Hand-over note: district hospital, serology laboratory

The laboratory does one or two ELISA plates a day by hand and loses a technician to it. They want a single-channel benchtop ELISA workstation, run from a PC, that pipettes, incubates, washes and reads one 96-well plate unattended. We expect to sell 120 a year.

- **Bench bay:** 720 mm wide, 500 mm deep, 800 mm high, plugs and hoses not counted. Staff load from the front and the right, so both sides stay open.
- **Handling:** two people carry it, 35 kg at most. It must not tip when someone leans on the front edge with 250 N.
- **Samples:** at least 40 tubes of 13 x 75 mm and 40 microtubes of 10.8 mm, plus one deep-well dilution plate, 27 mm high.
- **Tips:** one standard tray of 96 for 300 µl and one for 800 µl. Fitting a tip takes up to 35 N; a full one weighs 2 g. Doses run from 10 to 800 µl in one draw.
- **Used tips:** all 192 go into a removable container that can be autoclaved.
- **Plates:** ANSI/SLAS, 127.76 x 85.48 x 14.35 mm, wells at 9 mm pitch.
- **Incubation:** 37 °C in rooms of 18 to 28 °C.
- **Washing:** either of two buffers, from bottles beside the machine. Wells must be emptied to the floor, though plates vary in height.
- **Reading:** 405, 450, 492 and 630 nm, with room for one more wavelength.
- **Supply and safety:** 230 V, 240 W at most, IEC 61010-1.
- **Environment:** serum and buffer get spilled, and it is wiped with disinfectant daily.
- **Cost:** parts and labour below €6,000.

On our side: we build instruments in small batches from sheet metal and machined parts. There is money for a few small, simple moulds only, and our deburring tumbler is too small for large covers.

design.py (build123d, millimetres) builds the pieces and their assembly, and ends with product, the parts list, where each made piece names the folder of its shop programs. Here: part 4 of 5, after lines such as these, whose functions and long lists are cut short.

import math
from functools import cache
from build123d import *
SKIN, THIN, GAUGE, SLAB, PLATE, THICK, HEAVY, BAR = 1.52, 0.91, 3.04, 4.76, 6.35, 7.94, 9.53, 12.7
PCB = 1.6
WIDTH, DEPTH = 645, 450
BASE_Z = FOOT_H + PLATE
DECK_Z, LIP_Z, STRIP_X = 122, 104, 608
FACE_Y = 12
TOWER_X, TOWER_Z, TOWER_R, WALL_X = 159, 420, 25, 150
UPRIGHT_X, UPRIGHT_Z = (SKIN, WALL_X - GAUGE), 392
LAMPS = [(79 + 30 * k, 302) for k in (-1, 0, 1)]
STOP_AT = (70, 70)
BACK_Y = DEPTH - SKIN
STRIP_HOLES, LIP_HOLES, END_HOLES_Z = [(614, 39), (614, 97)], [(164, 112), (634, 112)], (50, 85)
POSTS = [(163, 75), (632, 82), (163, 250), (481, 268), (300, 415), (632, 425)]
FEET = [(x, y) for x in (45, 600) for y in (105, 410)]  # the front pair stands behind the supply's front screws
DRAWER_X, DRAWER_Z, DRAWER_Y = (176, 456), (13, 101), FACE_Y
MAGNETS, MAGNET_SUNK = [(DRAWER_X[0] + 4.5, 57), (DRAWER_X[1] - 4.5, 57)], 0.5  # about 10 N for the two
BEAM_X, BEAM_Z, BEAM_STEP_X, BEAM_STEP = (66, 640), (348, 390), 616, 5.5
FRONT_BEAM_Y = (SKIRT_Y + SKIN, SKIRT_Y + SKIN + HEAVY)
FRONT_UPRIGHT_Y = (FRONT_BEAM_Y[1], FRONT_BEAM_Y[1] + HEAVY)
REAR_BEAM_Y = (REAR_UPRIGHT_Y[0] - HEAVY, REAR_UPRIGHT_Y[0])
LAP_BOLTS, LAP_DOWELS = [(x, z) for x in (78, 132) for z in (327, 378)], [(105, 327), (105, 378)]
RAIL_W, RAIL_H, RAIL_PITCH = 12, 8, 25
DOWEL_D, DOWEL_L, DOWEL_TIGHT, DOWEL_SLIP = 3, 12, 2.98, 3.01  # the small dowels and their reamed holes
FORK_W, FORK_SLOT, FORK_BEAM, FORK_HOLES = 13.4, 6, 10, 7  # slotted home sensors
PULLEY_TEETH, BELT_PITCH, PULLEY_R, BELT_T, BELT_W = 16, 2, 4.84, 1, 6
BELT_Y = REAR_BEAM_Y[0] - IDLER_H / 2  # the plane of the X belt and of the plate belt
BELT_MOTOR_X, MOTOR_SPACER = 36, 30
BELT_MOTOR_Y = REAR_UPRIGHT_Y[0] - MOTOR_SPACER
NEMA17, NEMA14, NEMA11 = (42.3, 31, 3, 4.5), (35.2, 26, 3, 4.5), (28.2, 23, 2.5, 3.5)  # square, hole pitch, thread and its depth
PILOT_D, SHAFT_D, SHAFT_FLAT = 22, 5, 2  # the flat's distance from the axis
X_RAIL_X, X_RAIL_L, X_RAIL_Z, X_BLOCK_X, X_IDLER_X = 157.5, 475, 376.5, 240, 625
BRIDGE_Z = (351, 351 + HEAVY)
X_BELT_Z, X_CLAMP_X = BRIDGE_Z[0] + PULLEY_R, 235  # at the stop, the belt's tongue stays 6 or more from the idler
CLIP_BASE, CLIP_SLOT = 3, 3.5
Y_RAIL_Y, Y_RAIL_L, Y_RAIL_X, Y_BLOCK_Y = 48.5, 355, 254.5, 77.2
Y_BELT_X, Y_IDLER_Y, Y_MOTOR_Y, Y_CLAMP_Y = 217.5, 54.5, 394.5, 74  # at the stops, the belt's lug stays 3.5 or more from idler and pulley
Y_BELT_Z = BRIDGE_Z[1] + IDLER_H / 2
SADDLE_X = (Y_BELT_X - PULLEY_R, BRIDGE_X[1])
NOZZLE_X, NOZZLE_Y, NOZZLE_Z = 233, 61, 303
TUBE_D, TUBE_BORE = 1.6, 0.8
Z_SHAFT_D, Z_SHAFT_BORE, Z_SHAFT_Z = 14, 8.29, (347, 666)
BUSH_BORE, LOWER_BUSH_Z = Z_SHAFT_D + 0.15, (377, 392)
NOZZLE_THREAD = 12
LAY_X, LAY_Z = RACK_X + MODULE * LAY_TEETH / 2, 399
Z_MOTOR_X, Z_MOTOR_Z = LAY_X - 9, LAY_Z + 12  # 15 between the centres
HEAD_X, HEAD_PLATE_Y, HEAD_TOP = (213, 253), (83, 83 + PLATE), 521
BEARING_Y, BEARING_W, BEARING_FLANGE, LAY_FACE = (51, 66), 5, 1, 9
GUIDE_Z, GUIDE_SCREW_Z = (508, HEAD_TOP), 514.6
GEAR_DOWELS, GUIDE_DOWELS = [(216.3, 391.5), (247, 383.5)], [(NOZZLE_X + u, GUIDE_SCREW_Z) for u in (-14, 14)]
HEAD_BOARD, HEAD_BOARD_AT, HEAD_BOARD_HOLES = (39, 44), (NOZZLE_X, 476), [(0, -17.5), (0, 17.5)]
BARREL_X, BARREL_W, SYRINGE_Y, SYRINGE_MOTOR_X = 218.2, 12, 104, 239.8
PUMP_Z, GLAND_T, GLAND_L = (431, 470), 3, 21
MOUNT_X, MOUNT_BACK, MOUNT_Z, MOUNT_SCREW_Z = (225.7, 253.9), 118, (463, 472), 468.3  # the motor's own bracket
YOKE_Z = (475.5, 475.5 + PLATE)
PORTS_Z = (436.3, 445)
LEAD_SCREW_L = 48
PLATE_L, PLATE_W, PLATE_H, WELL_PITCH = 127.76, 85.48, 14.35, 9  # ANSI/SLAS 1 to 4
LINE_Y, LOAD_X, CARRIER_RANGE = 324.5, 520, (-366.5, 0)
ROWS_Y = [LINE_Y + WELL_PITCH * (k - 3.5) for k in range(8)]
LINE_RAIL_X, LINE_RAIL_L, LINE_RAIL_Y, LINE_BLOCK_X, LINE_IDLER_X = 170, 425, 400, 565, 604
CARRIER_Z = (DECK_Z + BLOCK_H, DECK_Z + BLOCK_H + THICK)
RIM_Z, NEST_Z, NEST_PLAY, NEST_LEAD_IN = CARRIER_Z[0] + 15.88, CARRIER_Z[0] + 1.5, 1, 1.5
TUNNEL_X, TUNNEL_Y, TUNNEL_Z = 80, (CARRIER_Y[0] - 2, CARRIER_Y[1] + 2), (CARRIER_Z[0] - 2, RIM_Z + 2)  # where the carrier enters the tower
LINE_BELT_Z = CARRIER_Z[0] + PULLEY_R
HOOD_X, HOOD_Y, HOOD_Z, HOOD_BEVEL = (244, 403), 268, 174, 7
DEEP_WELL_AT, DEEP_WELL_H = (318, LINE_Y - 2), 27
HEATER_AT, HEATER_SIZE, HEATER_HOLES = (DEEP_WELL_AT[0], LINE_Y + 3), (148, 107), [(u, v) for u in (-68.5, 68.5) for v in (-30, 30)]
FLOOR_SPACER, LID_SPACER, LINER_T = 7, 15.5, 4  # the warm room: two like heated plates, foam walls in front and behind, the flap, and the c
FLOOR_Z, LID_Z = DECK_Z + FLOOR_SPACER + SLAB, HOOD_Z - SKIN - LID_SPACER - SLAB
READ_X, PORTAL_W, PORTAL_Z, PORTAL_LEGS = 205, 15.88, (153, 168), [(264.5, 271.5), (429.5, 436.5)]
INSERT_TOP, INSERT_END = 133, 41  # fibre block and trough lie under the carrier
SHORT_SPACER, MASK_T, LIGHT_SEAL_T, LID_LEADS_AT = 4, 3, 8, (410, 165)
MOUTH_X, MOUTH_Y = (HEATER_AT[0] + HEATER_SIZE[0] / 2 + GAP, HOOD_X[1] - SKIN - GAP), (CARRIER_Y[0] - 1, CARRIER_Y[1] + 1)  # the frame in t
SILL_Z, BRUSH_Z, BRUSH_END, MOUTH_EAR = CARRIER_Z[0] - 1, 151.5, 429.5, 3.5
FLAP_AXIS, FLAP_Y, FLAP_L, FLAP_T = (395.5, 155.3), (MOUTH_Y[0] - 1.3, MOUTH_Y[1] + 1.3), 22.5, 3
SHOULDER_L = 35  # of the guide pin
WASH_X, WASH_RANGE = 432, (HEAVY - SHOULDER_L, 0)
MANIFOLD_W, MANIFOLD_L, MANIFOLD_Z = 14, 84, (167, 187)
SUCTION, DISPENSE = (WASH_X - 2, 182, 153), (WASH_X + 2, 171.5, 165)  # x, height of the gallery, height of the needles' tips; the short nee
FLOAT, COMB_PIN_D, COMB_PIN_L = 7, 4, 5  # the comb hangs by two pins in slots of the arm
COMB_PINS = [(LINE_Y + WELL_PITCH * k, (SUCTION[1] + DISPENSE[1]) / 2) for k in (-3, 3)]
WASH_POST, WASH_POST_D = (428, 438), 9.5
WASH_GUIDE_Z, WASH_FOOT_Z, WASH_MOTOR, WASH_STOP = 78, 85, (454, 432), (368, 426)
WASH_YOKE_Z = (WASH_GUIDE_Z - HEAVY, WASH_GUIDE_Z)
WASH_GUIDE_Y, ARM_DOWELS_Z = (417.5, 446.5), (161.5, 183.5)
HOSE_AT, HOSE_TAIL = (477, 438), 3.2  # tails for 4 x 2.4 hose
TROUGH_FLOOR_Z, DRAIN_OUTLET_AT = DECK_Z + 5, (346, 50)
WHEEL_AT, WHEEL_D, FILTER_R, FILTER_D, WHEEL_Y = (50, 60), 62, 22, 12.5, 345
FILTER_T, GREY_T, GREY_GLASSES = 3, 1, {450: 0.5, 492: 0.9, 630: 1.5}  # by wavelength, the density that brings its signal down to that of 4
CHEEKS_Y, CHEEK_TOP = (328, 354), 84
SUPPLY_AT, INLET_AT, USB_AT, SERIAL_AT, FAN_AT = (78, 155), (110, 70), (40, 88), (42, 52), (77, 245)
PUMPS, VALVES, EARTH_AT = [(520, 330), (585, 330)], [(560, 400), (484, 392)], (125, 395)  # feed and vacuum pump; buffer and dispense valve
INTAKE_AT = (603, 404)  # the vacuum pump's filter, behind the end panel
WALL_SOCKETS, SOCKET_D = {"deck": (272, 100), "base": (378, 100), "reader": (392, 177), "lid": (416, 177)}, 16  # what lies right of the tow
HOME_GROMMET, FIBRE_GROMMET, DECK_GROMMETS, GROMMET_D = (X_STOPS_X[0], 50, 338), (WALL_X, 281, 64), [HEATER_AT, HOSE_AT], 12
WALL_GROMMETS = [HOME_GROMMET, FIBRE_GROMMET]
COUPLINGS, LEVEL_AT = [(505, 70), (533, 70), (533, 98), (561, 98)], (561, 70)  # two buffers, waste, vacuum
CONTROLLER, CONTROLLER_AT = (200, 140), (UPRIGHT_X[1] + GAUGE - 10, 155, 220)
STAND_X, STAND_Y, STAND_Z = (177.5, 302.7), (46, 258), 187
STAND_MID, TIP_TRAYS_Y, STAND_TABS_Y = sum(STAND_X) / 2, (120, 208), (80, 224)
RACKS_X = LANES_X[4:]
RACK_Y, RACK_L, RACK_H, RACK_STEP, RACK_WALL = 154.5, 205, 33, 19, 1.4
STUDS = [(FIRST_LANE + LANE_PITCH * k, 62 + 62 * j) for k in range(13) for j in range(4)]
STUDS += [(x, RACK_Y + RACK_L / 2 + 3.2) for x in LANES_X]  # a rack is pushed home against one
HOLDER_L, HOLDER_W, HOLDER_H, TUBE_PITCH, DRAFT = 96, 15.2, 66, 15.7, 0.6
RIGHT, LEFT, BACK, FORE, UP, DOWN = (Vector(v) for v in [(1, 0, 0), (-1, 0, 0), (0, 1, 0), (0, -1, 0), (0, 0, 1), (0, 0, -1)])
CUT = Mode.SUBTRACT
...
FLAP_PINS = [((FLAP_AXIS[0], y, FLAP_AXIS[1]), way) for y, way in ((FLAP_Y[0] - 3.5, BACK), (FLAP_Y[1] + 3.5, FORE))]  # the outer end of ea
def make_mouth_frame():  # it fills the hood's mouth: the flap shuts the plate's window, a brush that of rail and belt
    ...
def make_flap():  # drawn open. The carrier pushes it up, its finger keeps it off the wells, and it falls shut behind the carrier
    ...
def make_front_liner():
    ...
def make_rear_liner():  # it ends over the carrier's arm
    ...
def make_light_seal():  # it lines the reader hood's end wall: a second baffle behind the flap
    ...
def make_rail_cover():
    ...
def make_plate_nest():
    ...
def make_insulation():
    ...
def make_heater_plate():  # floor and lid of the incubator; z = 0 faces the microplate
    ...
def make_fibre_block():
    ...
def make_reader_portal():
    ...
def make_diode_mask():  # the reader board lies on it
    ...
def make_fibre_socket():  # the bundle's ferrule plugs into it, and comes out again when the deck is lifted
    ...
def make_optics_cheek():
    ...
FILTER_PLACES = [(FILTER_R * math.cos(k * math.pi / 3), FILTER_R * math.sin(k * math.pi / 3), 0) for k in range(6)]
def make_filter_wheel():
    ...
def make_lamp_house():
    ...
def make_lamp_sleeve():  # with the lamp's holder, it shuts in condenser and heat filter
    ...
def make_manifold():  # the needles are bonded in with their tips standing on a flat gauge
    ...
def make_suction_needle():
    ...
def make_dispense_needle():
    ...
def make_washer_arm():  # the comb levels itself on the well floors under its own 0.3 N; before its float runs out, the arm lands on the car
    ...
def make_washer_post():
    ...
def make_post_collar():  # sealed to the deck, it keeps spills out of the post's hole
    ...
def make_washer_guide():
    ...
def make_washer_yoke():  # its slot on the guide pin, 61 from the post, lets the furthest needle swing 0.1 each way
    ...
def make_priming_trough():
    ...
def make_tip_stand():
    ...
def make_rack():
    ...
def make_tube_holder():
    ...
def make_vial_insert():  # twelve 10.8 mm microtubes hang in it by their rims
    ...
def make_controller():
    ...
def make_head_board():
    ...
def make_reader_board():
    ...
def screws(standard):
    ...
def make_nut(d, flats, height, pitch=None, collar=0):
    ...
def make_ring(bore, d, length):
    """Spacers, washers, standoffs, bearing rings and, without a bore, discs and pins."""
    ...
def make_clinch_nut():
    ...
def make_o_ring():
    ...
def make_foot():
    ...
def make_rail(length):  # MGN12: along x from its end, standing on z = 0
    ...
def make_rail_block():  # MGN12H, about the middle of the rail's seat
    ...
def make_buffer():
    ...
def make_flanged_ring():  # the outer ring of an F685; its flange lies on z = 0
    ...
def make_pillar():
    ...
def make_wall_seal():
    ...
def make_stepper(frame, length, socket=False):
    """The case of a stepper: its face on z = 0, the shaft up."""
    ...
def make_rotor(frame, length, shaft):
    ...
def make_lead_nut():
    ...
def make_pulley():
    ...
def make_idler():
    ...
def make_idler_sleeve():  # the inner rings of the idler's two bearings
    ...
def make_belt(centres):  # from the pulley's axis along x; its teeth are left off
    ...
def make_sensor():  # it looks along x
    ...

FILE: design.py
@cache
def make_fork_sensor():  # its slot opens along x
    with BuildPart() as part:
        block((-4, FORK_BEAM + 2), about(0, FORK_W), (0, SENSOR_H))
        block((FORK_BEAM - 4, FORK_BEAM + 2), about(0, FORK_SLOT), (0, SENSOR_H), CUT)
        boss([(0, y, 0) for y in about(0, FORK_HOLES)], UP, 3.2, SENSOR_H, CUT)
    return part.part


@cache
def make_stop_button():
    with BuildPart() as part:
        with BuildSketch(Plane.XZ):
            with BuildLine():
                Polyline((0, 28), (0, -12), (11, -12), (11, 0), (14.5, 0), (14.5, 13.5), (11, 14.5), (11, 18), (20.5, 18), (20.5, 19.5))
                RadiusArc((20.5, 19.5), (0, 28), -29)
            make_face()
        revolve(axis=Axis.Z)
        thread((0, 0, 0), DOWN, 22, 12, 1)
    return finished(part)


@cache
def make_stop_contacts():
    with BuildPart() as part:
        boss([(0, 0, 0)], DOWN, 30, 13)
        block(about(0, 30), about(0, 40), (-45, -13))
        holes([(0, 0, 0)], DOWN, 22, 12, through=True, tap=True, pitch=1)
    return finished(part)


@cache
def make_pilot_lamp():
    with BuildPart() as part:
        turned([(0, -22), (6, -22), (6, -12), (8, -12), (8, 0), (10.5, 0), (10.5, 1), (8.6, 1), (8.6, 3.4, 2.3), (0, 3.4)])
        thread((0, 0, 0), DOWN, 8, 12, 0.75)
    return finished(part)


@cache
def make_supply():  # 215 x 115 x 30, its terminals toward +y
    with BuildPart() as part:
        block(about(0, 115), about(0, 215), (0, 30))
        block(about(0, 111), (92, 108), (14, 30), CUT)
        for k in range(9):
            block(about(9.5 * (k - 4), 7.5), (95, 105), (14, 20))
        block(about(0, 111), (92, 107.5), (27, 28.5))  # the terminals' cover
        holes([(x, y, 0) for x in about(0, 50) for y in about(0, 150)], UP, 4, 5, tap=True)
    return finished(part)


@cache
def make_inlet():  # IEC 60320 C14; the panel's inner face is z = 0
    with BuildPart() as part:
        block(about(0, 28), about(0, 48), (-40, 3))
        block(about(0, 48), about(0, 50), (-6, 0))
        pad(plan(-13), [(-12, -19), (12, -19), (12, -8), (7, -3), (-7, -3), (-12, -8)], 16, CUT)
        for x, y in ((-7, -13), (7, -13), (0, -9)):
            block(about(x, 2), about(y, 4), (-13, 0))
        block(about(0, 18), (8, 20), (3, 5))
        block(about(0, 30), about(0, 50), (-40, -24))  # the boot over its tabs
        holes([(x, 0, 0) for x in about(0, 40)], DOWN, 3, 6, through=True, tap=True)
    return finished(part)


@cache
def make_port(width, height):
    """A USB-B or D-sub socket behind the panel."""
    with BuildPart() as part:
        block(about(0, 33), about(0, 15), (-12, 0))
        block(about(0, width), about(0, height), (-24, 2))
        block(about(0, width - 3), about(0, height - 3), (-6, 2), CUT)
        holes([(x, 0, 0) for x in about(0, 25)], DOWN, 3, 6, tap=True)
    return finished(part)


@cache
def make_fan():  # 80 x 25; the blades are drawn with the frame
    with BuildPart() as part:
        pad(plan(0), rect(about(0, 80), about(0, 80), 4), 25)
        boss([(0, 0, 0)], UP, 76, 25, CUT)
        boss([(0, 0, 0)], UP, 32, 23)
        with Locations((0, 0, 12)), PolarLocations(26.5, 7):
            Box(25, 18, 1.2, rotation=(40, 0, 0))
        boss([(x, y, 0) for x, y in square(0, 0, 71.5)], UP, 4.4, 25, CUT)
    return part.part


@cache
def make_coupling(bore, tail):
    """A bulkhead fitting or socket; the panel's outer face is z = 0. It sits in a 10 mm hole."""
    with BuildPart() as part:
        turned([(bore, -22), (tail, -22), (tail, -12), (10, -12), (10, 0), (15, 0), (15, 2), (7, 2), (7, -6), (bore, -6)])
        thread((0, 0, 0), DOWN, 10, 12, 1)
    return finished(part)


@cache
def make_barb(hose=0):
    """An M5 fitting for a hose of that bore; without one, a blanking plug."""
    with BuildPart() as part:
        hexagon(0, 7, 3)
        boss([(0, 0, 0)], DOWN, 5, 4)
        if hose:
            turned([(0, 3), (1.1 * hose, 3), (1.1 * hose, 7), (1.4 * hose, 7), (hose, 10), (0, 10)])
            boss([(0, 0, -4)], UP, 2 / 3 * hose, 14, CUT)
        thread((0, 0, 0), DOWN, 5, 4)
    return finished(part)


@cache
def make_tube_fitting():  # M5; its nut grips the air line
    with BuildPart() as part:
        hexagon(0, 7, 3)
        boss([(0, 0, -4)], UP, 5, 14)
        boss([(0, 0, -4)], UP, TUBE_BORE, 14, CUT)
        boss([(0, 0, 4)], UP, TUBE_D, 6, CUT)
        thread((0, 0, 0), DOWN, 5, 4)
    return finished(part)


@cache
def make_drain_barb():  # M8 x 1, for a hose of 6 bore
    with BuildPart() as part:
        hexagon(0, 10, 3)
        turned([(0, -4.5), (8, -4.5), (8, 3), (6.4, 3), (6.4, 10), (7.4, 10), (6, 14), (0, 14)])
        boss([(0, 0, -4.5)], UP, 5, 18.5, CUT)
        thread((0, 0, 0), DOWN, 8, 4.5, 1)
    return finished(part)


@cache
def make_cable_clip():  # the ribbon runs along x, and slips in from -y under its springy arm
    with BuildPart() as part:
        block(about(0, 14), (-4.4, 5.6), (0, CLIP_BASE + CLIP_SLOT + 1.2))
        block(about(0, 14), (-4.4, 4.4), (CLIP_BASE, CLIP_BASE + CLIP_SLOT), CUT)
        boss([(0, 0, CLIP_BASE)], UP, 6.9, 2 * CLIP_SLOT, CUT)
        holes([(0, 0, CLIP_BASE)], DOWN, CLEARANCE[3], CLIP_BASE, through=True, sink=HEADS["ISO10642"][3][0])
    return finished(part)


def hose_ports(points, way):
    """Each with the compression nut that grips its hose."""
    boss(points, way, HOSE_TAIL, 10)
    boss([Vector(p) + way * 1 for p in points], way, 8, 7)
    boss([Vector(p) + way * 10 for p in points], -way, 2, 12, CUT)


@cache
def make_pump(head=32, motor=30, length=48):  # its head and two ports toward +y
    with BuildPart() as part:
        pad(plan(0), rect(about(0, 50), about(0, 50), 4), 3)
        block(about(0, head), (-2, 35), (3, head + 10))
        boss([(0, -2, 7 + motor / 2)], FORE, motor, length)
        hose_ports([(x, 35, 30) for x in about(0, 16)], BACK)
        boss([(-21, -20, 0), (21, 20, 0)], UP, 3.4, 3, CUT)
    return part.part


@cache
def make_valve(inlets):  # their places along x, toward +y
    with BuildPart() as part:
        pad(plan(0), rect(about(0, 44), about(0, 20), 3), 3)
        block(about(0, 26), about(0, 20), (3, 22))
        boss([(0, 0, 22)], UP, 20, 30)
        hose_ports([(x, 10, 13) for x in inlets], BACK)
        hose_ports([(0, -10, 13)], FORE)
        boss([(x, 0, 0) for x in about(0, 36)], UP, 3.4, 3, CUT)
    return part.part


@cache
def make_intake_filter():  # its ports along x
    with BuildPart() as part:
        pad(plan(0), rect(about(0, 20), about(0, 44), 3), 3)
        block(about(0, 20), about(0, 26), (3, 22))
        turned([(0, 22), (28, 22), (28, 62, 4), (0, 62)])
        for way in (LEFT, RIGHT):
            hose_ports([way * 10 + UP * 13], way)
        boss([(0, y, 0) for y in about(0, 36)], UP, 3.4, 3, CUT)
    return part.part


@cache
def make_earth_lug():
    with BuildPart() as part:
        boss([(0, 0, 0)], UP, 9, LUG_T)
        block((0, 14), about(0, 4), (0, LUG_T))
        block((7, 14), about(0, 4), (0, 3.5))
        boss([(0, 0, 0)], UP, 4.3, LUG_T, CUT)
    return part.part


@cache
def make_grommet():  # the sheet lies under z = 0
    with BuildPart() as part:
        turned([(9, -GAUGE - 1.5), (16, -GAUGE - 1.5, 1), (16, -GAUGE), (GROMMET_D, -GAUGE), (GROMMET_D, 0), (16, 0), (16, 1.5, 1), (9, 1.5)])
    return part.part


@cache
def make_wall_socket():  # M12, IEC 61076-2-101; it is put in from behind, and its flange lies under z = 0
    with BuildPart() as part:
        turned([(0, -12), (14, -12), (14, -3), (19, -3), (19, 0), (SOCKET_D, 0), (SOCKET_D, 10), (12, 10), (12, 2), (0, 2)])
        thread((0, 0, 0), UP, SOCKET_D, 10, 1.5)
        thread((0, 0, 10), DOWN, 12, 8, 1, male=False)
    return finished(part)


@cache
def make_wall_plug():  # about its socket's origin
    with BuildPart() as part:
        turned([(0, 2), (12, 2), (12, 10.5), (15, 10.5), (15, 36), (9, 44), (0, 44)])
        thread((0, 0, 2), UP, 12, 8, 1)
    return finished(part)


@cache
def make_brush():  # its bristles are drawn as one leaf, parted round rail and belt
    x, ys = FLAP_AXIS[0] - 0.2, (MOUTH_Y[1] + 0.1, BRUSH_END - 0.1)
    with BuildPart() as part:
        block((MOUTH_X[0], x), ys, (BELT_PASS_Z, BRUSH_Z))
        block((x - 1.5, x), ys, (DECK_Z + 0.1, BELT_PASS_Z))
        block(MOUTH_X, about(LINE_RAIL_Y, RAIL_W + 0.2), (DECK_Z, DECK_Z + RAIL_H + 0.1), CUT)
        for z in about(LINE_BELT_Z, 2 * PULLEY_R + BELT_T):
            block(MOUTH_X, about(BELT_Y, BELT_W + 0.4), about(z, BELT_T + 0.4), CUT)
    return zeroed(part)

@cache
def make_comb_pin():  # a low-head shoulder screw; its shoulder seats on z = 0
    with BuildPart() as part:
        turned([(0, -6), (3, -6), (3, 0), (COMB_PIN_D, 0), (COMB_PIN_D, COMB_PIN_L), (7, COMB_PIN_L), (7, COMB_PIN_L + 1.3), (0, COMB_PIN_L + 1.3)])
        hexagon(COMB_PIN_L - 0.5, 2, 2, CUT)
        thread((0, 0, 0), DOWN, 3, 6)
    return finished(part)


@cache
def make_foil_heater():  # it hangs under z = 0
    with BuildPart() as part:
        block(about(0, 112), about(0, 66), (-0.8, 0))
        block((10, 30), about(0, 9), (-4.5, -0.8))
    return part.part


@cache
def make_halogen_lamp():  # the face of its holder is z = 0
    with BuildPart() as part:
        turned([(0, -17), (9, -17, 3), (9, 0), (15.9, 0), (15.9, 16), (0, 16)])
    return part.part


@cache
def make_condenser():
    with BuildPart() as part:
        with BuildSketch(Plane.XZ):
            with BuildLine():
                Polyline((0, 6), (0, 0), (7.9, 0), (7.9, 2), (6.5, 2))
                RadiusArc((6.5, 2), (0, 6), -7.3)
            make_face()
        revolve(axis=Axis.Z)
    return part.part


@cache
def make_shoulder_screw():  # ISO 7379, M5
    with BuildPart() as part:
        turned([(0, -9.5), (5, -9.5), (5, 0), (6, 0), (6, SHOULDER_L), (10, SHOULDER_L), (10, SHOULDER_L + 4.5), (0, SHOULDER_L + 4.5)])
        hexagon(SHOULDER_L + 2, 3, 3, CUT)
        thread((0, 0, 0), DOWN, 5, 9.5)
    return finished(part)


def wells(z):
    return [(WELL_PITCH * (i - 5.5), WELL_PITCH * (j - 3.5), z) for i in range(12) for j in range(8)]


@cache
def make_microplate(height, square_wells=False):  # ANSI/SLAS 1 to 4
    with BuildPart() as part:
        pad(plan(0), rect(about(0, PLATE_L), about(0, PLATE_W), 3.2), 6.1)
        pad(plan(6.1), rect(about(0, PLATE_L - 3), about(0, PLATE_W - 3), 2), height - 6.1)
        if square_wells:
            with Locations(*wells(3.5)):
                Box(8, 8, height, align=(Align.CENTER, Align.CENTER, Align.MIN), mode=CUT)
        else:
            boss(wells(3.5), UP, 6.9, height, CUT)
    return part.part


@cache
def make_tip_tray(length, barrel):  # with its 96 tips, which hang so far, and so far at full width; its rim lies on z = 0
    with BuildPart() as part:
        pad(plan(0), rect(about(0, 122), about(0, 84), 3), 3)
        pad(plan(-3), rect(about(0, 113), about(0, 77), 2), 3)
        tip = Solid.revolve(Plane.XZ * outline([(0, -length), (0.5, -length), (3.1, -barrel), (3.3, -3), (4.1, -3), (4.1, 5), (0, 5)]), 360, Axis.Z)
        add([Pos(p) * tip for p in wells(0)])
        boss(wells(-2.5), UP, 5.6, 8, CUT)
    return part.part


# ================================================================ assembly
CONTROLLER_PLACE = spot(CONTROLLER_AT, LEFT, FORE)
HEAD_BOARD_PLACE = spot((HEAD_BOARD_AT[0], HEAD_PLATE_Y[0] - SHORT_SPACER, HEAD_BOARD_AT[1]), FORE)
READER_BOARD_PLACE = spot((READ_X, LINE_Y, PORTAL_Z[1] + MASK_T + PCB), DOWN)

if __name__ == "__main__":
    x_motor, line_motor = (spot((BELT_MOTOR_X, BELT_MOTOR_Y, z), BACK, way) for z, way in ((X_BELT_Z, DOWN), (LINE_BELT_Z, UP)))
    y_motor = spot((Y_BELT_X, Y_MOTOR_Y, BRIDGE_Z[0]), UP, FORE)
    z_motor = spot((Z_MOTOR_X, HEAD_PLATE_Y[1], Z_MOTOR_Z), FORE)
    syringe_motor = spot((SYRINGE_MOTOR_X, SYRINGE_Y, MOUNT_Z[0]))
    washer_motor = spot((*WASH_MOTOR, WASH_FOOT_Z), DOWN)
    filter_motor = spot((WHEEL_AT[0], CHEEKS_Y[0], WHEEL_AT[1]), BACK)
    idlers = [spot((X_IDLER_X, BELT_Y, X_BELT_Z), FORE), spot((Y_BELT_X, Y_IDLER_Y, Y_BELT_Z)), spot((LINE_IDLER_X, BELT_Y, LINE_BELT_Z), FORE)]
    on_back = lambda at, y=BACK_Y, way=BACK: spot((at[0], y, at[1]), way, -RIGHT * way.Y)
    nut = make_nut(3, 5.5, 2.4)
    idler_nuts = [spot((X_IDLER_X, REAR_BEAM_Y[1] - BEAM_STEP, X_BELT_Z), BACK, UP), spot((Y_BELT_X, Y_IDLER_Y, BRIDGE_Z[0]), DOWN), spot((LINE_IDLER_X, REAR_BEAM_Y[0] + GAUGE, LINE_BELT_Z), BACK)]
    buffers = [spot(p, way) for points, way in zip(X_BUFFERS, (RIGHT, LEFT)) for p in points] + [spot(p, way) for p, way in zip(Y_BUFFERS + LINE_BUFFERS, (BACK, FORE, RIGHT, LEFT))]
    small_dowels = [spot(p) for points in BRIDGE_DOWELS for p in points] + [spot((x, HEAD_PLATE_Y[0], z), BACK) for x, z in GEAR_DOWELS + GUIDE_DOWELS]
    small_dowels = [place * Pos(0, 0, -DOWEL_L / 2) for place in small_dowels] + [spot((ARM_X[0], WASH_POST[1], z), RIGHT) for z in ARM_DOWELS_Z] + [spot(WASH_VANE, DOWN)]
    runners = [Location((x, RUNNER_Y, BASE_Z), turn) for x, turn in zip(RUNNERS_X, (0, 180))] + [spot((x, RUNNER_Y, HOLD_DOWN_Z), DOWN, way) for x, way in zip(RUNNERS_X, (RIGHT, LEFT))]
    heaters = [spot((*HEATER_AT, FLOOR_Z)), spot((*HEATER_AT, LID_Z), DOWN)]
    bulkheads = COUPLINGS + [LEVEL_AT, DRAIN_OUTLET_AT]
    air_barbs = [spot((BARREL_X, HEAD_PLATE_Y[1], z), FORE) for z in PORTS_Z] + [spot((NOZZLE_X, NOZZLE_Y, Z_SHAFT_Z[0] + NOZZLE_THREAD))]
    gallery_ends = lambda way: [spot(Vector(x, LINE_Y, z) + way * MANIFOLD_L / 2, way) for x, z, tip in (SUCTION, DISPENSE)]
    earths = [spot((*EARTH_AT, BASE_Z)), *[spot(Vector(at) + way * sheet, way, DOWN) for at, way, sheet in EARTH_STUDS]]
    keyed = lambda motor, hub: spot(motor.position, Plane(motor).z_dir, Plane(hub).x_dir)  # the shaft's flat faces the hub's set screw
    grommets = [spot(at, RIGHT) for at in WALL_GROMMETS] + [spot((x, y, DECK_Z)) for x, y in DECK_GROMMETS]
    wall_sockets = {name: spot((UPRIGHT_X[1], y, z), RIGHT) for name, (y, z) in WALL_SOCKETS.items()}
    greys = [FILTER_PLACE * Location(Vector(p) + UP * FILTER_T) for p in FILTER_PLACES[1:]]
    holder_z = DECK_Z + RACK_WALL

    assembly = Compound(children=[
        seat(make_base_plate()),  # Base plate-1
        *[Location((x, y, 0)) * make_foot() for x, y in FEET],  # Foot
        seat(make_front_upright()),  # Front upright-1
        seat(make_rear_upright()),  # Rear upright-1
        seat(make_button_support()),  # Button support-1
        seat(make_tower_wall()),  # Tower wall-1
        Location((UPRIGHT_X[1], 15.2, BASE_Z)) * make_wall_seal(),  # Wall seal-1
        seat(make_tunnel_end()),  # Tunnel end-1
        seat(make_tower_shell()),  # Tower shell-1
        seat(make_front_panel()),  # Front panel-1
        seat(make_fascia()),  # Fascia-1
        seat(make_back_panel()),  # Back panel-1
        seat(make_end_panel()),  # End panel-1
        *[Location((0, y - CORNERS_Y[0], 0)) * seat(make_corner_post()) for y in CORNERS_Y],  # Corner post
        *[Location((x, y, BASE_Z)) * make_deck_post() for x, y in POSTS],  # Deck post
        *[spot((x, FACE_Y + SKIN, z), BACK) * make_panel_spacer() for x, z in PANEL_STUDS],  # Panel spacer
        *[spot((x, FACE_Y, z), BACK) * make_ring(0, 3, 30) for x, z in PANEL_STUDS],  # Clinch stud
        *[spot((x, FRONT_UPRIGHT_Y[1], z), BACK) * nut for x, z in PANEL_STUDS],  # Panel nut
        spot((LIP_HOLES[0][0], FACE_Y + SKIN, LIP_HOLES[0][1]), BACK) * make_clinch_nut(),  # Clinch nut-1
        spot((LAMPS[0][0], FACE_Y - GAUGE, LAMPS[0][1]), FORE) * make_pilot_lamp(),  # Power lamp-1
        spot((LAMPS[1][0], FACE_Y - GAUGE, LAMPS[1][1]), FORE) * make_pilot_lamp(),  # Run lamp-1
        spot((LAMPS[2][0], FACE_Y - GAUGE, LAMPS[2][1]), FORE) * make_pilot_lamp(),  # Alarm lamp-1
        *[spot((x, FACE_Y + SKIN, z), BACK) * make_nut(8, 11, 3, 0.75) for x, z in LAMPS],  # Lamp nut
        Location((*STOP_AT, TOWER_Z)) * make_stop_button(),  # Stop button-1
        Location((*STOP_AT, TOWER_Z - SKIN)) * make_stop_contacts(),  # Stop contacts-1
        Location((*SUPPLY_AT, BASE_Z)) * make_supply(),  # Power supply-1
        *[place * make_ring(4.3, 8, LUG_T) for place in earths + [spot(p) for p in SUPPLY_SCREWS.points]],  # Toothed washer
        *[spot(at, way) * make_ring(0, 4, 10) for at, way, sheet in EARTH_STUDS],  # Earth stud
        *[place * Location((0, 0, LUG_T)) * make_earth_lug() for place in earths],  # Earth lug
        *[place * Location((0, 0, 2 * LUG_T)) * make_nut(4, 7, 3.2) for place in earths[1:]],  # Earth nut
        *[place * make_grommet() for place in grommets],  # Grommet
        *[place * make_wall_socket() for place in wall_sockets.values()],  # Wall socket
        *[place * Location((0, 0, GAUGE)) * make_nut(SOCKET_D, 19, 3, 1.5) for place in wall_sockets.values()],  # Socket nut
        *[place * make_wall_plug() for place in wall_sockets.values()],  # Wall plug
        on_back(INLET_AT) * make_inlet(),  # Mains inlet-1
        on_back(USB_AT) * make_port(12.4, 11.4),  # USB socket-1
        on_back(SERIAL_AT) * make_port(17, 9),  # RS232 socket-1
        on_back(FAN_AT, way=FORE) * make_fan(),  # Fan-1
        *[on_back(at, BACK_Y - 25, FORE) * make_nut(4, 7, 3.2, collar=1.8) for at in square(*FAN_AT, 71.5)],  # Fan nut
        *[on_back(at, DEPTH) * make_coupling(2, HOSE_TAIL) for at in COUPLINGS],  # Bottle coupling
        on_back(LEVEL_AT, DEPTH) * make_coupling(1, 5),  # Level socket-1
        on_back(DRAIN_OUTLET_AT, DEPTH) * make_coupling(5, 7),  # Drain outlet-1
        *[on_back(at, way=FORE) * make_nut(10, 16, 5, 1) for at in bulkheads],  # Bulkhead nut
        Location((*PUMPS[0], BASE_Z)) * make_pump(),  # Pump-1
        Location((*PUMPS[1], BASE_Z)) * make_pump(36, 34, 62),  # Vacuum pump-1
        Location((*VALVES[0], BASE_Z)) * make_valve(about(0, 14)),  # Buffer valve-1
        Location((*INTAKE_AT, BASE_Z)) * make_intake_filter(),  # Intake filter-1
        Location((*VALVES[1], BASE_Z)) * make_valve((0,)),  # Dispense valve-1
        *[spot((WALL_X, y, z), LEFT) * make_ring(3, 4.2, 10) for y, z in STANDOFFS],  # Standoff
        CONTROLLER_PLACE * make_controller(),  # Controller-1
        seat(make_deck()),  # Deck-1
        seat(make_deck_rail()),  # Deck rail-1
        *[Location((x, y, DECK_Z)) * make_guide_stud() for x, y in STUDS],  # Guide stud
        *[place * make_drawer_runner() for place in runners],  # Drawer runner
        *[Location((x, y, BASE_Z + BAR)) * make_pillar() for x, y in PILLARS],  # Pillar
        seat(make_waste_tray()),  # Waste tray-1
        seat(make_waste_tub()),  # Waste tub-1
        seat(make_drawer_front()),  # Drawer front-1
        seat(make_window()),  # Window-1
        *[spot((x, DRAWER_Y - MAGNET_SUNK, z), FORE) * make_ring(0, 6, 3) for x, z in MAGNETS],  # Magnet
        seat(make_front_beam()),  # Front beam-1
        seat(make_rear_beam()),  # Rear beam-1
        *[spot((x, y, z), BACK) * make_ring(0, 5, 16) for y in (FRONT_BEAM_Y[0] + 1.5, REAR_BEAM_Y[0] + 1.5) for x, z in LAP_DOWELS],  # Dowel
        *[place * make_ring(0, DOWEL_D, DOWEL_L) for place in small_dowels],  # Small dowel
        seat(make_end_bar()),  # End bar-1
        seat(make_skirt()),  # Skirt-1
        seat(make_ribbon_bracket()),  # Ribbon bracket-1
        seat(make_ribbon_shelf()),  # Ribbon shelf-1
        *[spot((X_RAIL_X, y, X_RAIL_Z), -way) * make_rail(X_RAIL_L) for way, y in BEAM_FACES],  # X rail
        *[spot((X_BLOCK_X, y, X_RAIL_Z), -way) * make_rail_block() for way, y in BEAM_FACES],  # X block
        *[place * make_buffer() for place in buffers],  # Buffer
        x_motor * make_stepper(NEMA17, 40, True),  # X motor-1
        keyed(x_motor, PULLEYS[0]) * make_rotor(NEMA17, 40, 20),  # X rotor-1
        *[spot(p + FORE * (HEAVY - SUNK), FORE) * make_motor_spacer() for s in BELT_MOTOR_SCREWS for p in s.points],  # Motor spacer
        *[place * make_pulley() for place in PULLEYS],  # Pulley
        *[place * make_idler() for place in idlers],  # Idler
        *[place * make_idler_sleeve() for place in idlers],  # Idler sleeve
        *[place * make_nut(3, 5.5, 2.4, collar=1.6) for place in idler_nuts[:2]],  # Idler nut
        idler_nuts[2] * nut,  # Tensioner nut-1
        spot((BELT_MOTOR_X, BELT_Y, X_BELT_Z), FORE) * make_belt(X_IDLER_X - BELT_MOTOR_X),  # X belt-1
        spot((X_CLAMP_X, BELT_Y, BRIDGE_Z[0]), DOWN) * make_belt_clamp(),  # Belt clamp-1
        seat(make_front_bracket()),  # Front bracket-1
        seat(make_rear_bracket()),  # Rear bracket-1
        seat(make_ribbon_driver()),  # Ribbon driver-1
        *[place * make_cable_clip() for place in CLIPS],  # Cable clip
        seat(make_bridge()),  # Bridge-1
        spot((Y_RAIL_X, Y_RAIL_Y, BRIDGE_Z[1]), UP, BACK) * make_rail(Y_RAIL_L),  # Y rail-1
        spot((Y_RAIL_X, Y_BLOCK_Y, BRIDGE_Z[1]), UP, BACK) * make_rail_block(),  # Y block-1
        y_motor * make_stepper(NEMA17, 34, True),  # Y motor-1
        keyed(y_motor, PULLEYS[1]) * make_rotor(NEMA17, 34, 20),  # Y rotor-1
        spot((Y_BELT_X, Y_MOTOR_Y, Y_BELT_Z), UP, FORE) * make_belt(Y_MOTOR_Y - Y_IDLER_Y),  # Y belt-1
        spot((SADDLE_X[0], Y_CLAMP_Y, Y_BELT_Z), LEFT, FORE) * make_belt_clamp(),  # Belt clamp-2
        seat(make_saddle()),  # Saddle-1
        seat(make_nozzle_guard()),  # Nozzle guard-1
        seat(make_gear_block()),  # Gear block-1
        seat(make_z_key()),  # Z key-1
        seat(make_head_plate()),  # Head plate-1
        seat(make_top_guide()),  # Top guide-1
        Location((NOZZLE_X, NOZZLE_Y, LOWER_BUSH_Z[0])) * make_lower_bush(),  # Lower bush-1
        Location((NOZZLE_X, NOZZLE_Y, GUIDE_Z[1])) * make_collar_bush(),  # Collar bush-1
        Location((NOZZLE_X, NOZZLE_Y, Z_SHAFT_Z[0])) * make_z_shaft(),  # Z shaft-1
        Location((NOZZLE_X, NOZZLE_Y, Z_SHAFT_Z[1])) * make_hose_grommet(),  # Hose grommet-1
        Location((NOZZLE_X, NOZZLE_Y, Z_SHAFT_Z[0])) * make_nozzle(),  # Nozzle-1
        Location((NOZZLE_X, NOZZLE_Y, NOZZLE_Z)) * make_nozzle_liner(),  # Nozzle liner-1
        spot((LAY_X, NOZZLE_Y, LAY_Z), BACK, LEFT) * make_lay_shaft(),  # Lay shaft-1
        *[spot((LAY_X, y, LAY_Z), BACK) * make_ring(SHAFT_D, 6.9, BEARING_W) for y in BEARING_Y],  # Bearing inner ring
        *[spot((LAY_X, y, LAY_Z), way) * make_flanged_ring() for y, way in ((BEARING_Y[0], BACK), (BEARING_Y[1] + BEARING_W, FORE))],  # Bearing outer ring
        WHEEL_PLACE * make_z_wheel(),  # Z wheel-1
        PINION_PLACE * make_z_pinion(),  # Z pinion-1
        z_motor * make_stepper(NEMA14, 36),  # Z motor-1
        keyed(z_motor, PINION_PLACE) * make_rotor(NEMA14, 36, 14),  # Z rotor-1
        seat(make_syringe_body()),  # Syringe body-1
        seat(make_syringe_mount()),  # Syringe mount-1
        Location((BARREL_X, SYRINGE_Y, PUMP_Z[1] - 0.9)) * make_o_ring(),  # Plunger seal-1
        seat(make_gland()),  # Gland-1
        Location((BARREL_X, SYRINGE_Y, YOKE_Z[0])) * make_plunger(),  # Plunger-1
        seat(make_plunger_yoke()),  # Plunger yoke-1
        syringe_motor * make_stepper(NEMA11, 32),  # Syringe motor-1
        syringe_motor * make_rotor(NEMA11, 32, LEAD_SCREW_L),  # Syringe screw-1
        Location((SYRINGE_MOTOR_X, SYRINGE_Y, YOKE_Z[0])) * make_lead_nut(),  # Syringe nut-1
        *[place * make_tube_fitting() for place in air_barbs],  # Air barb
        HEAD_BOARD_PLACE * make_head_board(),  # Head board-1
        *[spot(p + BACK * PCB, BACK) * make_ring(3.2, 6, SHORT_SPACER) for p in HEAD_BOARD_SCREWS.points],  # Board spacer
        seat(make_head_cover()),  # Head cover-1
        spot((LINE_RAIL_X, LINE_RAIL_Y, DECK_Z)) * make_rail(LINE_RAIL_L),  # Plate rail-1
        spot((LINE_BLOCK_X, LINE_RAIL_Y, DECK_Z)) * make_rail_block(),  # Plate block-1
        line_motor * make_stepper(NEMA17, 34, True),  # Plate motor-1
        keyed(line_motor, PULLEYS[2]) * make_rotor(NEMA17, 34, 20),  # Plate rotor-1
        spot((BELT_MOTOR_X, BELT_Y, LINE_BELT_Z), FORE) * make_belt(LINE_IDLER_X - BELT_MOTOR_X),  # Plate belt-1
        spot((LINE_BLOCK_X, BELT_Y, CARRIER_Z[0]), DOWN) * make_tapped_belt_clamp(),  # Tapped belt clamp-1
        seat(make_tensioner()),  # Tensioner-1
        seat(make_stop_block()),  # Stop block-1
        seat(make_plate_carrier()),  # Plate carrier-1
        *[place * make_plate_spring() for place in SPRINGS],  # Plate spring
        Location(LINE_VANE) * make_ring(0, 4, 18),  # Vane pin-1
        Location((LOAD_X, LINE_Y, NEST_Z)) * make_microplate(PLATE_H),  # Microplate-1
        *[place * make_heater_plate() for place in heaters],  # Heater plate
        *[place * Location((0, 0, -SLAB)) * make_foil_heater() for place in heaters],  # Foil heater
        *[Location((p.X, p.Y, DECK_Z)) * make_ring(3.2, 7, FLOOR_SPACER) for p in HEATER_SCREWS.points],  # Heater spacer
        *[Location(p + UP * SLAB) * make_ring(3.2, 7, LID_SPACER) for p in LID_SCREWS.points],  # Lid spacer
        seat(make_incubator_hood()),  # Incubator hood-1
        spot((*HEATER_AT, HOOD_Z - SKIN), DOWN) * make_insulation(),  # Insulation-1

        Location((0, HOOD_Y + SKIN, 0)) * seat(make_front_liner()),  # Front liner-1
        Location((0, TUNNEL_Y[1], 0)) * seat(make_rear_liner()),  # Rear liner-1
        seat(make_mouth_frame()),  # Mouth frame-1
        seat(make_flap()),  # Flap-1
        *[spot(at, way) * make_ring(0, DOWEL_D, DOWEL_L) for at, way in FLAP_PINS],  # Flap pin
        seat(make_brush()),  # Brush-1
        seat(make_plate_nest()),  # Plate nest-1
        Location((*DEEP_WELL_AT, HOOD_Z)) * make_microplate(DEEP_WELL_H, square_wells=True),  # Deep-well plate-1
        seat(make_reader_hood()),  # Reader hood-1
        seat(make_light_seal()),  # Light seal-1
        seat(make_rail_cover()),  # Rail cover-1
        seat(make_fibre_block()),  # Fibre block-1
        *[Location((READ_X, y, INSERT_TOP - 2.5)) * make_ring(0, 5, 2) for y in ROWS_Y],  # Lens
        *[Location((READ_X, y, DECK_Z - 6)) * make_ring(2.3, 3.95, 12) for y in ROWS_Y],  # Fibre end
        seat(make_reader_portal()),  # Reader portal-1
        *[Location((READ_X, y, PORTAL_Z[0] + 0.5)) * make_ring(0, 6, 2) for y in ROWS_Y],  # Collecting lens
        seat(make_diode_mask()),  # Diode mask-1
        READER_BOARD_PLACE * make_reader_board(),  # Reader board-1
        *[Location((0, y - CHEEKS_Y[0], 0)) * seat(make_optics_cheek()) for y in CHEEKS_Y],  # Optics cheek
        filter_motor * make_stepper(NEMA11, 32),  # Filter motor-1
        keyed(filter_motor, FILTER_PLACE) * make_rotor(NEMA11, 32, 20),  # Filter rotor-1
        FILTER_PLACE * make_filter_wheel(),  # Filter wheel-1
        *[FILTER_PLACE * Location(p) * make_ring(0, FILTER_D, FILTER_T) for p in FILTER_PLACES[:4]],  # Filter
        greys[0] * make_ring(0, FILTER_D, GREY_T),  # Grey glass for 450 nm-1
        greys[1] * make_ring(0, FILTER_D, GREY_T),  # Grey glass for 492 nm-1
        greys[2] * make_ring(0, FILTER_D, GREY_T),  # Grey glass for 630 nm-1
        LAMP_PLACE * make_lamp_house(),  # Lamp house-1
        LAMP_PLACE * Location((0, 0, LAMP_STACK[0])) * make_ring(0, 15.8, 2),  # Heat filter-1
        LAMP_PLACE * Location((0, 0, LAMP_STACK[1])) * make_condenser(),  # Condenser-1
        LAMP_PLACE * Location((0, 0, LAMP_STACK[2])) * make_lamp_sleeve(),  # Lamp sleeve-1
        LAMP_PLACE * Location((0, 0, LAMP_STACK[3])) * make_halogen_lamp(),  # Halogen lamp-1
        FIBRE_PLACE * make_fibre_socket(),  # Fibre socket-1
        FIBRE_PLACE * Location((0, 0, FERRULE_Z[0])) * make_ring(0, FERRULE_D, FERRULE_Z[1] - FERRULE_Z[0]),  # Fibre ferrule-1
        seat(make_priming_trough()),  # Priming trough-1
        spot((WASH_X, LINE_Y, DECK_Z), DOWN) * make_drain_barb(),  # Drain barb-1
        seat(make_washer_guide()),  # Washer guide-1
        washer_motor * make_stepper(NEMA11, 32),  # Washer motor-1
        washer_motor * make_rotor(NEMA11, 32, LEAD_SCREW_L),  # Washer screw-1
        spot((*WASH_MOTOR, WASH_YOKE_Z[1]), DOWN) * make_lead_nut(),  # Washer nut-1
        seat(make_washer_yoke()),  # Washer yoke-1
        spot((*WASH_STOP, WASH_GUIDE_Z), DOWN) * make_shoulder_screw(),  # Shoulder screw-1
        Location((*WASH_POST, WASH_GUIDE_Z)) * make_washer_post(),  # Washer post-1
        Location((*WASH_POST, DECK_Z)) * make_post_collar(),  # Post collar-1
        seat(make_washer_arm()),  # Washer arm-1
        seat(make_manifold()),  # Manifold-1
        *[spot((ARM_X[1], y, z), LEFT) * make_comb_pin() for y, z in COMB_PINS],  # Comb pin
        *[place * make_barb(2.4) for place in gallery_ends(BACK)],  # Wash barb
        *[place * make_barb() for place in gallery_ends(FORE)],  # Gallery plug
        *[Location((SUCTION[0], y, SUCTION[2])) * make_suction_needle() for y in ROWS_Y],  # Suction needle
        *[Location((DISPENSE[0], y, DISPENSE[2])) * make_dispense_needle() for y in ROWS_Y],  # Dispense needle
        *[spot(at, up, look) * make_sensor() for at, up, look in SENSORS.values()],  # Home sensor
        *[spot(at, up, look) * make_fork_sensor() for at, up, look in FORKS.values()],  # Fork sensor
        seat(make_tip_stand()),  # Tip stand-1
        Location((STAND_MID, TIP_TRAYS_Y[0], STAND_Z)) * make_tip_tray(63, 30),  # Large tip tray-1
        Location((STAND_MID, TIP_TRAYS_Y[1], STAND_Z)) * make_tip_tray(50, 6),  # Tip tray-1
        *[Location((x, RACK_Y, DECK_Z)) * make_rack() for x in RACKS_X],  # Rack
        *[Location((x, y, holder_z)) * make_tube_holder() for x in RACKS_X[:4] for y in about(RACK_Y, HOLDER_L + 5)],  # Tube holder
        *[Location((x, RACK_Y, holder_z)) * make_vial_insert() for x in RACKS_X[4:]],  # Vial insert
        *screws("ISO10642 M3x5"),  # Countersunk screw M3x5
        *screws("ISO10642 M3x8"),  # Countersunk screw M3x8
        *screws("ISO10642 M3x10"),  # Countersunk screw M3x10
        *screws("ISO10642 M3x12"),  # Countersunk screw M3x12
        *screws("ISO10642 M3x16"),  # Countersunk screw M3x16
        *screws("ISO10642 M3x25"),  # Countersunk screw M3x25
        *screws("ISO10642 M4x12"),  # Countersunk screw M4x12
        *screws("ISO10642 M4x16"),  # Countersunk screw M4x16
        *screws("ISO4026 M3x3"),  # Set screw M3x3
        *screws("ISO4026 M3x4"),  # Set screw M3x4
        *screws("ISO4762 M2.5x8"),  # Cap screw M2.5x8
        *screws("ISO4762 M2.5x10"),  # Cap screw M2.5x10
        *screws("ISO4762 M2.5x12"),  # Cap screw M2.5x12
        *screws("ISO4762 M3x6"),  # Cap screw M3x6
        *screws("ISO4762 M3x8"),  # Cap screw M3x8
        *screws("ISO4762 M3x10"),  # Cap screw M3x10
        *screws("ISO4762 M3x12"),  # Cap screw M3x12
        *screws("ISO4762 M3x16"),  # Cap screw M3x16
        *screws("ISO4762 M3x18"),  # Cap screw M3x18
        *screws("ISO4762 M3x25"),  # Cap screw M3x25
        *screws("ISO4762 M3x40"),  # Cap screw M3x40
        *screws("ISO4762 M4x8"),  # Cap screw M4x8
        *screws("ISO4762 M4x10"),  # Cap screw M4x10
        *screws("ISO4762 M4x12"),  # Cap screw M4x12
        *screws("ISO4762 M4x16"),  # Cap screw M4x16
        *screws("ISO4762 M4x20"),  # Cap screw M4x20
        *screws("ISO4762 M5x12"),  # Cap screw M5x12
        *screws("ISO4762 M5x16"),  # Cap screw M5x16
        *screws("ISO4762 M5x20"),  # Cap screw M5x20
        *screws("ISO7380 M3x6"),  # Button screw M3x6
        *screws("ISO7380 M3x8"),  # Button screw M3x8
        *screws("ISO7380 M3x10"),  # Button screw M3x10
        *screws("ISO7380 M3x12"),  # Button screw M3x12
        *screws("ISO7380 M4x35"),  # Button screw M4x35
    ])

    # ============================================================ pieces
    ALUMINIUM, SHEET_ALUMINIUM, STEEL, STAINLESS, ACETAL = "aluminium 6061-T6", "aluminium 5052-H32", "steel DC01", "stainless steel 304", "acetal (POM)"
    WHITE, GREY, LIGHT, BLACK = "#e6e4e7 paint", "#a9a8ac paint", "#c6c5c8 paint", "#1c1b1d paint"
    made = {
        ALUMINIUM: {
            "aluminium": ["Base plate", "Front upright", "Rear upright", "Button support", "Corner post", "Deck post", "Deck rail", "Motor spacer", "Panel spacer", "Belt clamp", "Tapped belt clamp", "Gear block", "Head plate", "Top guide", "Syringe mount", "Plunger yoke", "Stop block", "Washer yoke", "Post collar", "Lamp sleeve", "Fibre socket"],
            "black anodised aluminium": ["Front beam", "Rear beam", "End bar", "Bridge", "Front bracket", "Rear bracket", "Saddle", "Heater plate", "Fibre block", "Reader portal", "Optics cheek", "Filter wheel", "Lamp house"],
            "#c4c4c8 anodised aluminium": ["Z shaft"],
            "#a9a8ac anodised aluminium": ["Washer arm"],
        },
        SHEET_ALUMINIUM: {GREY: ["Fascia", "Tower wall", "Deck", "Plate nest"], WHITE: ["Skirt"], "aluminium": ["Tensioner", "Ribbon driver"]},
        STEEL: {WHITE: ["Front panel", "Tip stand", "Ribbon shelf"], LIGHT: ["Tower shell", "Back panel"], GREY: ["End panel", "Ribbon bracket", "Incubator hood", "Reader hood", "Rail cover"]},
        STAINLESS: {"stainless steel": ["Waste tray", "Suction needle", "Dispense needle", "Nozzle liner"]},
        "stainless spring steel 301": {"stainless steel": ["Plate spring"]},
        "stainless steel 303": {"stainless steel": ["Nozzle", "Plunger", "Washer post", "Lay shaft"]},
        "brass C360": {"brass": ["Z wheel", "Z pinion"]},
        ACETAL: {"black plastic": ["Guide stud", "Drawer runner", "Washer guide", "Hose grommet", "Diode mask"], "#d8d8dc plastic": ["Lower bush", "Collar bush", "Gland", "Priming trough", "Z key"]},
        "phenolic laminate": {"black plastic": ["Plate carrier"]},
        "acrylic": {"clear": ["Syringe body", "Manifold"], "#1e1c20 plastic": ["Window"]},
        "ABS": {"#a9a8ac plastic": ["Drawer front"], "#2c2a2e plastic": ["Rack"]},
        "PP": {"#232124 plastic": ["Tube holder"], "#f6f6f6 plastic": ["Vial insert", "Waste tub"]},
        "PA12": {WHITE: ["Head cover"], BLACK: ["Nozzle guard", "Tunnel end", "Mouth frame", "Flap"]},
        "foam": {"dark grey foam": ["Insulation", "Light seal", "Front liner", "Rear liner"]},
        "FR4": {"green": ["Controller", "Head board", "Reader board"]},
    }
    pieces = {name: {"folder": name.lower().replace(" ", "_"), "material": material, "finish": finish} for material, looks in made.items() for finish, names in looks.items() for name in names}
    for name, part in {"Z shaft": make_z_shaft(), "Nozzle": make_nozzle(), "Hose grommet": make_hose_grommet(), "Plunger": make_plunger(), "Plunger yoke": make_plunger_yoke(), "Lamp house": make_lamp_house(), "Optics cheek": make_optics_cheek(), "Fibre socket": make_fibre_socket()}.items():
        pieces[name]["threads"] = part.threads
    pieces["Guide stud"]["set"] = True
    pieces["Plate spring"]["flexible"] = True
    pieces["Reader hood"]["inside"] = pieces["Incubator hood"]["inside"] = BLACK

    def buy(name, what, finish=None, material=None, grams=None, part=None, **more):
        words = {"bought": what, "finish": finish, "material": material, "grams": grams, "threads": part and part.threads, **more}
        pieces[name] = {key: value for key, value in words.items() if value}

    for standard in Screws.stock:
        buy(Screws.name(standard), standard, "stainless steel")
    for name, standard in {"Panel nut": "ISO4032 M3", "Clinch nut": "CLINCH M3", "Clinch stud": "STUD M3x30", "Idler nut": "ISO10511 M3", "Tensioner nut": "ISO4032 M3", "Fan nut": "ISO10511 M4", "Earth stud": "STUD M4x10", "Earth nut": "ISO4032 M4", "Bulkhead nut": "ISO4035 M10x1", "Standoff": "STANDOFF M3x10", "Dowel": "ISO2338 5x16", "Small dowel": "ISO2338 3x12", "Vane pin": "ISO2338 4x18", "Magnet": "MAGNET 6x3", "Plunger seal": "ORING 6x1.5"}.items():
        buy(name, standard)
    buy("Flap pin", "ISO2338 3x12", "stainless steel")
    buy("Foot", "rubber instrument foot 26 x 14", "black rubber", "rubber NBR", 7)
    buy("Buffer", "rubber buffer 10 x 8, 70 Shore A, with M4 stud", "black rubber", "rubber NBR", 2, make_buffer())
    for ring in ("inner", "outer"):
        buy(f"Bearing {ring} ring", "flanged ball bearing F685, 5 x 11 x 5", "steel", "bearing steel 100Cr6")
    for axis, length, steel in (("X", X_RAIL_L, "bearing steel 100Cr6"), ("Y", Y_RAIL_L, "bearing steel 100Cr6"), ("Plate", LINE_RAIL_L, "stainless steel 420")):  # the plate's guide lies beside the washer
        what = f"linear guide MGN12H, {length} long, in {steel}"
        buy(f"{axis} rail", what, "steel", steel, round(0.65 * length))
        buy(f"{axis} block", what, "steel", steel, 54, make_rail_block())
    motors = {  # case, rotor, name, shape, grams
        "x": ("X motor", "X rotor", "stepper motor NEMA 17 x 40, 24 V 1.5 A 0.45 N m", make_stepper(NEMA17, 40, True), 280),
        "y": ("Y motor", "Y rotor", "stepper motor NEMA 17 x 34, 24 V 1.2 A 0.28 N m", make_stepper(NEMA17, 34, True), 220),
        "carrier": ("Plate motor", "Plate rotor", "stepper motor NEMA 17 x 34, 24 V 1.2 A 0.28 N m", make_stepper(NEMA17, 34, True), 220),
        "z": ("Z motor", "Z rotor", "stepper motor NEMA 14 x 36, 24 V 1 A 0.23 N m", make_stepper(NEMA14, 36), 190),
        "plunger": ("Syringe motor", "Syringe screw", "stepper motor NEMA 11 with lead screw 5 x 1 and nut, 24 V 0.67 A 0.06 N m", make_stepper(NEMA11, 32), 115),
        "washer": ("Washer motor", "Washer screw", "stepper motor NEMA 11 with lead screw 5 x 2 and nut, 24 V 0.67 A 0.06 N m", make_stepper(NEMA11, 32), 115),
        "filter": ("Filter motor", "Filter rotor", "stepper motor NEMA 11 x 32, 24 V 0.67 A 0.06 N m", make_stepper(NEMA11, 32), 110),
    }
    for case, rotor, what, part, grams in motors.values():
        buy(case, what, "blackened steel", "steel", round(0.8 * grams), part)
        buy(rotor, what, "steel", "stainless steel 303", round(0.2 * grams))
    buy("Syringe nut", motors["plunger"][2], "black plastic", ACETAL, 1, make_lead_nut())
    buy("Washer nut", motors["washer"][2], "black plastic", ACETAL, 1, make_lead_nut())
    buy("Pulley", "timing pulley GT2, 16 teeth, bore 5", "aluminium", ALUMINIUM, 4, make_pulley())
    buy("Idler", "idler pulley GT2, 16 teeth, on two ball bearings", "aluminium", ALUMINIUM, 3)
    buy("Idler sleeve", "idler pulley GT2, 16 teeth, on two ball bearings", "steel", "steel", 1)
    for name, centres in (("X belt", X_IDLER_X - BELT_MOTOR_X), ("Y belt", Y_MOTOR_Y - Y_IDLER_Y), ("Plate belt", LINE_IDLER_X - BELT_MOTOR_X)):
        buy(name, f"timing belt GT2 x 6, {2 * centres + PULLEY_TEETH * BELT_PITCH:.0f} long", "black rubber", "rubber CR")
    buy("Home sensor", "reflective optical sensor 5 V, with plug-in lead", "black plastic", "PC", 2)
    buy("Fork sensor", "slotted optical sensor 5 V, slot 6, with plug-in lead", "black plastic", "PBT-GF30", 2)
    buy("Stop button", "emergency stop switch 22 mm, latching, 2 NC, 24 V 10 A", "#d62f25 plastic", "PC", 25, make_stop_button())

    buy("Stop contacts", "contact block of the emergency stop switch, 2 NC, 24 V 10 A", "black plastic", "PA6", 30, make_stop_contacts())
    for name, colour, look in (("Power lamp", "red", "#d8262c"), ("Run lamp", "amber", "#8a7c3e"), ("Alarm lamp", "blue", "#54688c")):
        buy(name, f"pilot lamp 8 mm, {colour} LED, 5 V 10 mA", f"{look} plastic", "PC", 4, make_pilot_lamp())
    buy("Power supply", "closed power supply 230 V to 24 V 8.8 A 200 W, with terminal cover", "aluminium", SHEET_ALUMINIUM, 660, make_supply())
    buy("Mains inlet", "mains inlet IEC C14 with switch, fuse T2A, filter and insulating boot, 230 V", "black plastic", "PA6-GF30 V0", 70, make_inlet())
    buy("Lamp nut", "panel nut M8 x 0.75", "steel", "brass C360", 1, make_nut(8, 11, 3, 0.75))
    buy("Grommet", "slit cable grommet, bore 9, for a 12 mm hole", "black rubber", "rubber EPDM")
    buy("Wall socket", "panel socket M12, rear mounting M16 x 1.5, with leads, 30 V 1.5 A (12, 17, 4 and 8 poles)", "steel", "brass C360", 18, make_wall_socket())
    buy("Wall plug", "cable plug M12, 30 V 1.5 A (12, 17, 4 and 8 poles)", "black plastic", "PA6-GF30", 16, make_wall_plug())
    buy("Socket nut", "panel nut M16 x 1.5", "steel", "brass C360", 3, make_nut(SOCKET_D, 19, 3, 1.5))
    buy("Brush", "self-adhesive strip brush, light-tight, black bristles 25 long, cut to 48", "black plastic", "PA6", 2, flexible=True)
    buy("Comb pin", "low-head shoulder screw 4 x 5, M3", "steel", STAINLESS, 1, make_comb_pin())
    buy("Toothed washer", "toothed lock washer DIN 6798 M4", "steel", STAINLESS)
    buy("Earth lug", "ring terminal M4 for the earth wire", "brass", "brass C260", 1)
    buy("USB socket", "USB-B panel socket", "black plastic", "PBT-GF30", 12, make_port(12.4, 11.4))
    buy("RS232 socket", "D-sub 9 panel socket", "black plastic", "PBT-GF30", 12, make_port(17, 9))
    buy("Fan", "fan 80 x 25, 24 V 2 W", "black plastic", "PBT-GF30", 80)
    buy("Bottle coupling", "bulkhead quick coupling M10 x 1 with hose nut, for 4 x 2.4 hose", "white plastic", "PP", 4, make_coupling(2, HOSE_TAIL))
    buy("Level socket", "panel socket M10 x 1, 4 poles, for the bottles' level switches", "steel", "brass C360", 8, make_coupling(1, 5))
    buy("Pump", "diaphragm pump 24 V 6 W, 0.3 l/min, with relief valve and hose nuts", "black plastic", "PP", 190)
    buy("Vacuum pump", "diaphragm vacuum pump 24 V 12 W, 10 l/min, 600 mbar, with hose nuts", "black plastic", "PP", 340)
    buy("Intake filter", "water trap with hydrophobic membrane filter, 10 l/min, with hose nuts", "white plastic", "PP", 30)
    buy("Buffer valve", "3-way solenoid valve 24 V 3 W, with hose nuts", "white plastic", "PP", 90)
    buy("Dispense valve", "2-way solenoid valve, normally closed, 15 ms, 24 V 3 W, with hose nuts", "white plastic", "PP", 85)
    buy("Drain barb", "hose barb M8 x 1 for 9 x 6 hose, with seal", "white plastic", "PP", 1, make_drain_barb())
    buy("Drain outlet", "bulkhead fitting M10 x 1 for 9 x 6 hose", "white plastic", "PP", 4, make_coupling(5, 7))
    buy("Wall seal", "self-adhesive closed-cell foam strip 3 x 2", "dark grey foam", "foam")
    buy("Pillar", "hexagon spacer M3 x 55, tapped at both ends", "aluminium", ALUMINIUM, 4, make_pillar())
    buy("Air barb", "compression fitting M5 for 1.6 x 0.8 FEP tube, with seal", "white plastic", "PP", 0.3, make_tube_fitting())
    buy("Wash barb", "hose barb M5 for 4 x 2.4 hose, with seal", "white plastic", "PP", 0.3, make_barb(2.4))
    buy("Gallery plug", "blanking plug M5, with seal", "white plastic", "PP", 0.3, make_barb())
    buy("Cable clip", "screw-on spring clip for three layers of flat cable, 8 wide", "white plastic", "PA6")
    buy("Foil heater", "foil heater 24 V 24 W with thermistor, thermal cut-out and 4-pole PH plug", "#c2571a plastic", "silicone", 14)
    buy("Heater spacer", "nylon spacer 3.2 x 7 x 7", "white plastic", "PA6")
    buy("Lid spacer", "nylon spacer 3.2 x 7 x 15.5", "white plastic", "PA6")
    buy("Board spacer", "nylon spacer 3.2 x 6 x 4", "white plastic", "PA6")
    buy("Halogen lamp", "halogen lamp 12 V 20 W in a ceramic holder", "white", "glass", 10)
    buy("Heat filter", "heat-absorbing glass filter 15.8 x 2", "clear", "glass")
    buy("Condenser", "aspheric condenser lens 15.8, focal length 12", "clear", "glass")
    buy("Filter", "interference filter 12.5 x 3 (405, 450, 492, 630 nm)", "#7a4fa0 glass", "glass")
    for wavelength, density in GREY_GLASSES.items():
        buy(f"Grey glass for {wavelength} nm", f"neutral glass filter 12.5 x 1, optical density {density}", "#55555a glass", "glass")
    buy("Lens", "collimating lens 5 x 2", "clear", "glass")
    buy("Collecting lens", "collecting lens 6 x 2, focal length 12", "clear", "glass")
    buy("Fibre ferrule", "eight-way fibre bundle, plug-in common ferrule 8 x 28", "steel", STAINLESS, 9)
    buy("Fibre end", "end ferrule 4 x 12 on a leg of the fibre bundle", "black plastic", "ABS")
    buy("Shoulder screw", "shoulder screw ISO 7379 6 x 35 M5", "steel", STAINLESS, 12, make_shoulder_screw())
    buy("Microplate", "96-well microplate, ANSI/SLAS", "#f2f2f2 plastic", "PS", 45)
    buy("Deep-well plate", "96-well deep-well plate, 27 high, ANSI/SLAS", "#ececee plastic", "PP", 70, prop=True)
    buy("Tip tray", "tray of 96 pipette tips, 300 microlitres", "#3f6494 plastic", "PP", 60, prop=True)
    buy("Large tip tray", "tray of 96 pipette tips, 800 microlitres, 68 long", "#3f6494 plastic", "PP", 85, prop=True)

    # ============================================================ bodies and joins
    def each(name, count, first=1):
        return [f"{name}-{k}" for k in range(first, first + count)]

    def one(*names):
        return [name if name[-1].isdigit() else f"{name}-1" for name in names]

    def of(*sets):
        return [copy for s in sets for copy in s.copies]

    sensor = {axis: f"{name}-{k + 1}" for name, axes in (("Home sensor", SENSORS), ("Fork sensor", FORKS)) for k, axis in enumerate(axes)}
    needles = each("Suction needle", 8) + each("Dispense needle", 8)
    grey_glasses = [f"Grey glass for {wavelength} nm-1" for wavelength in GREY_GLASSES]
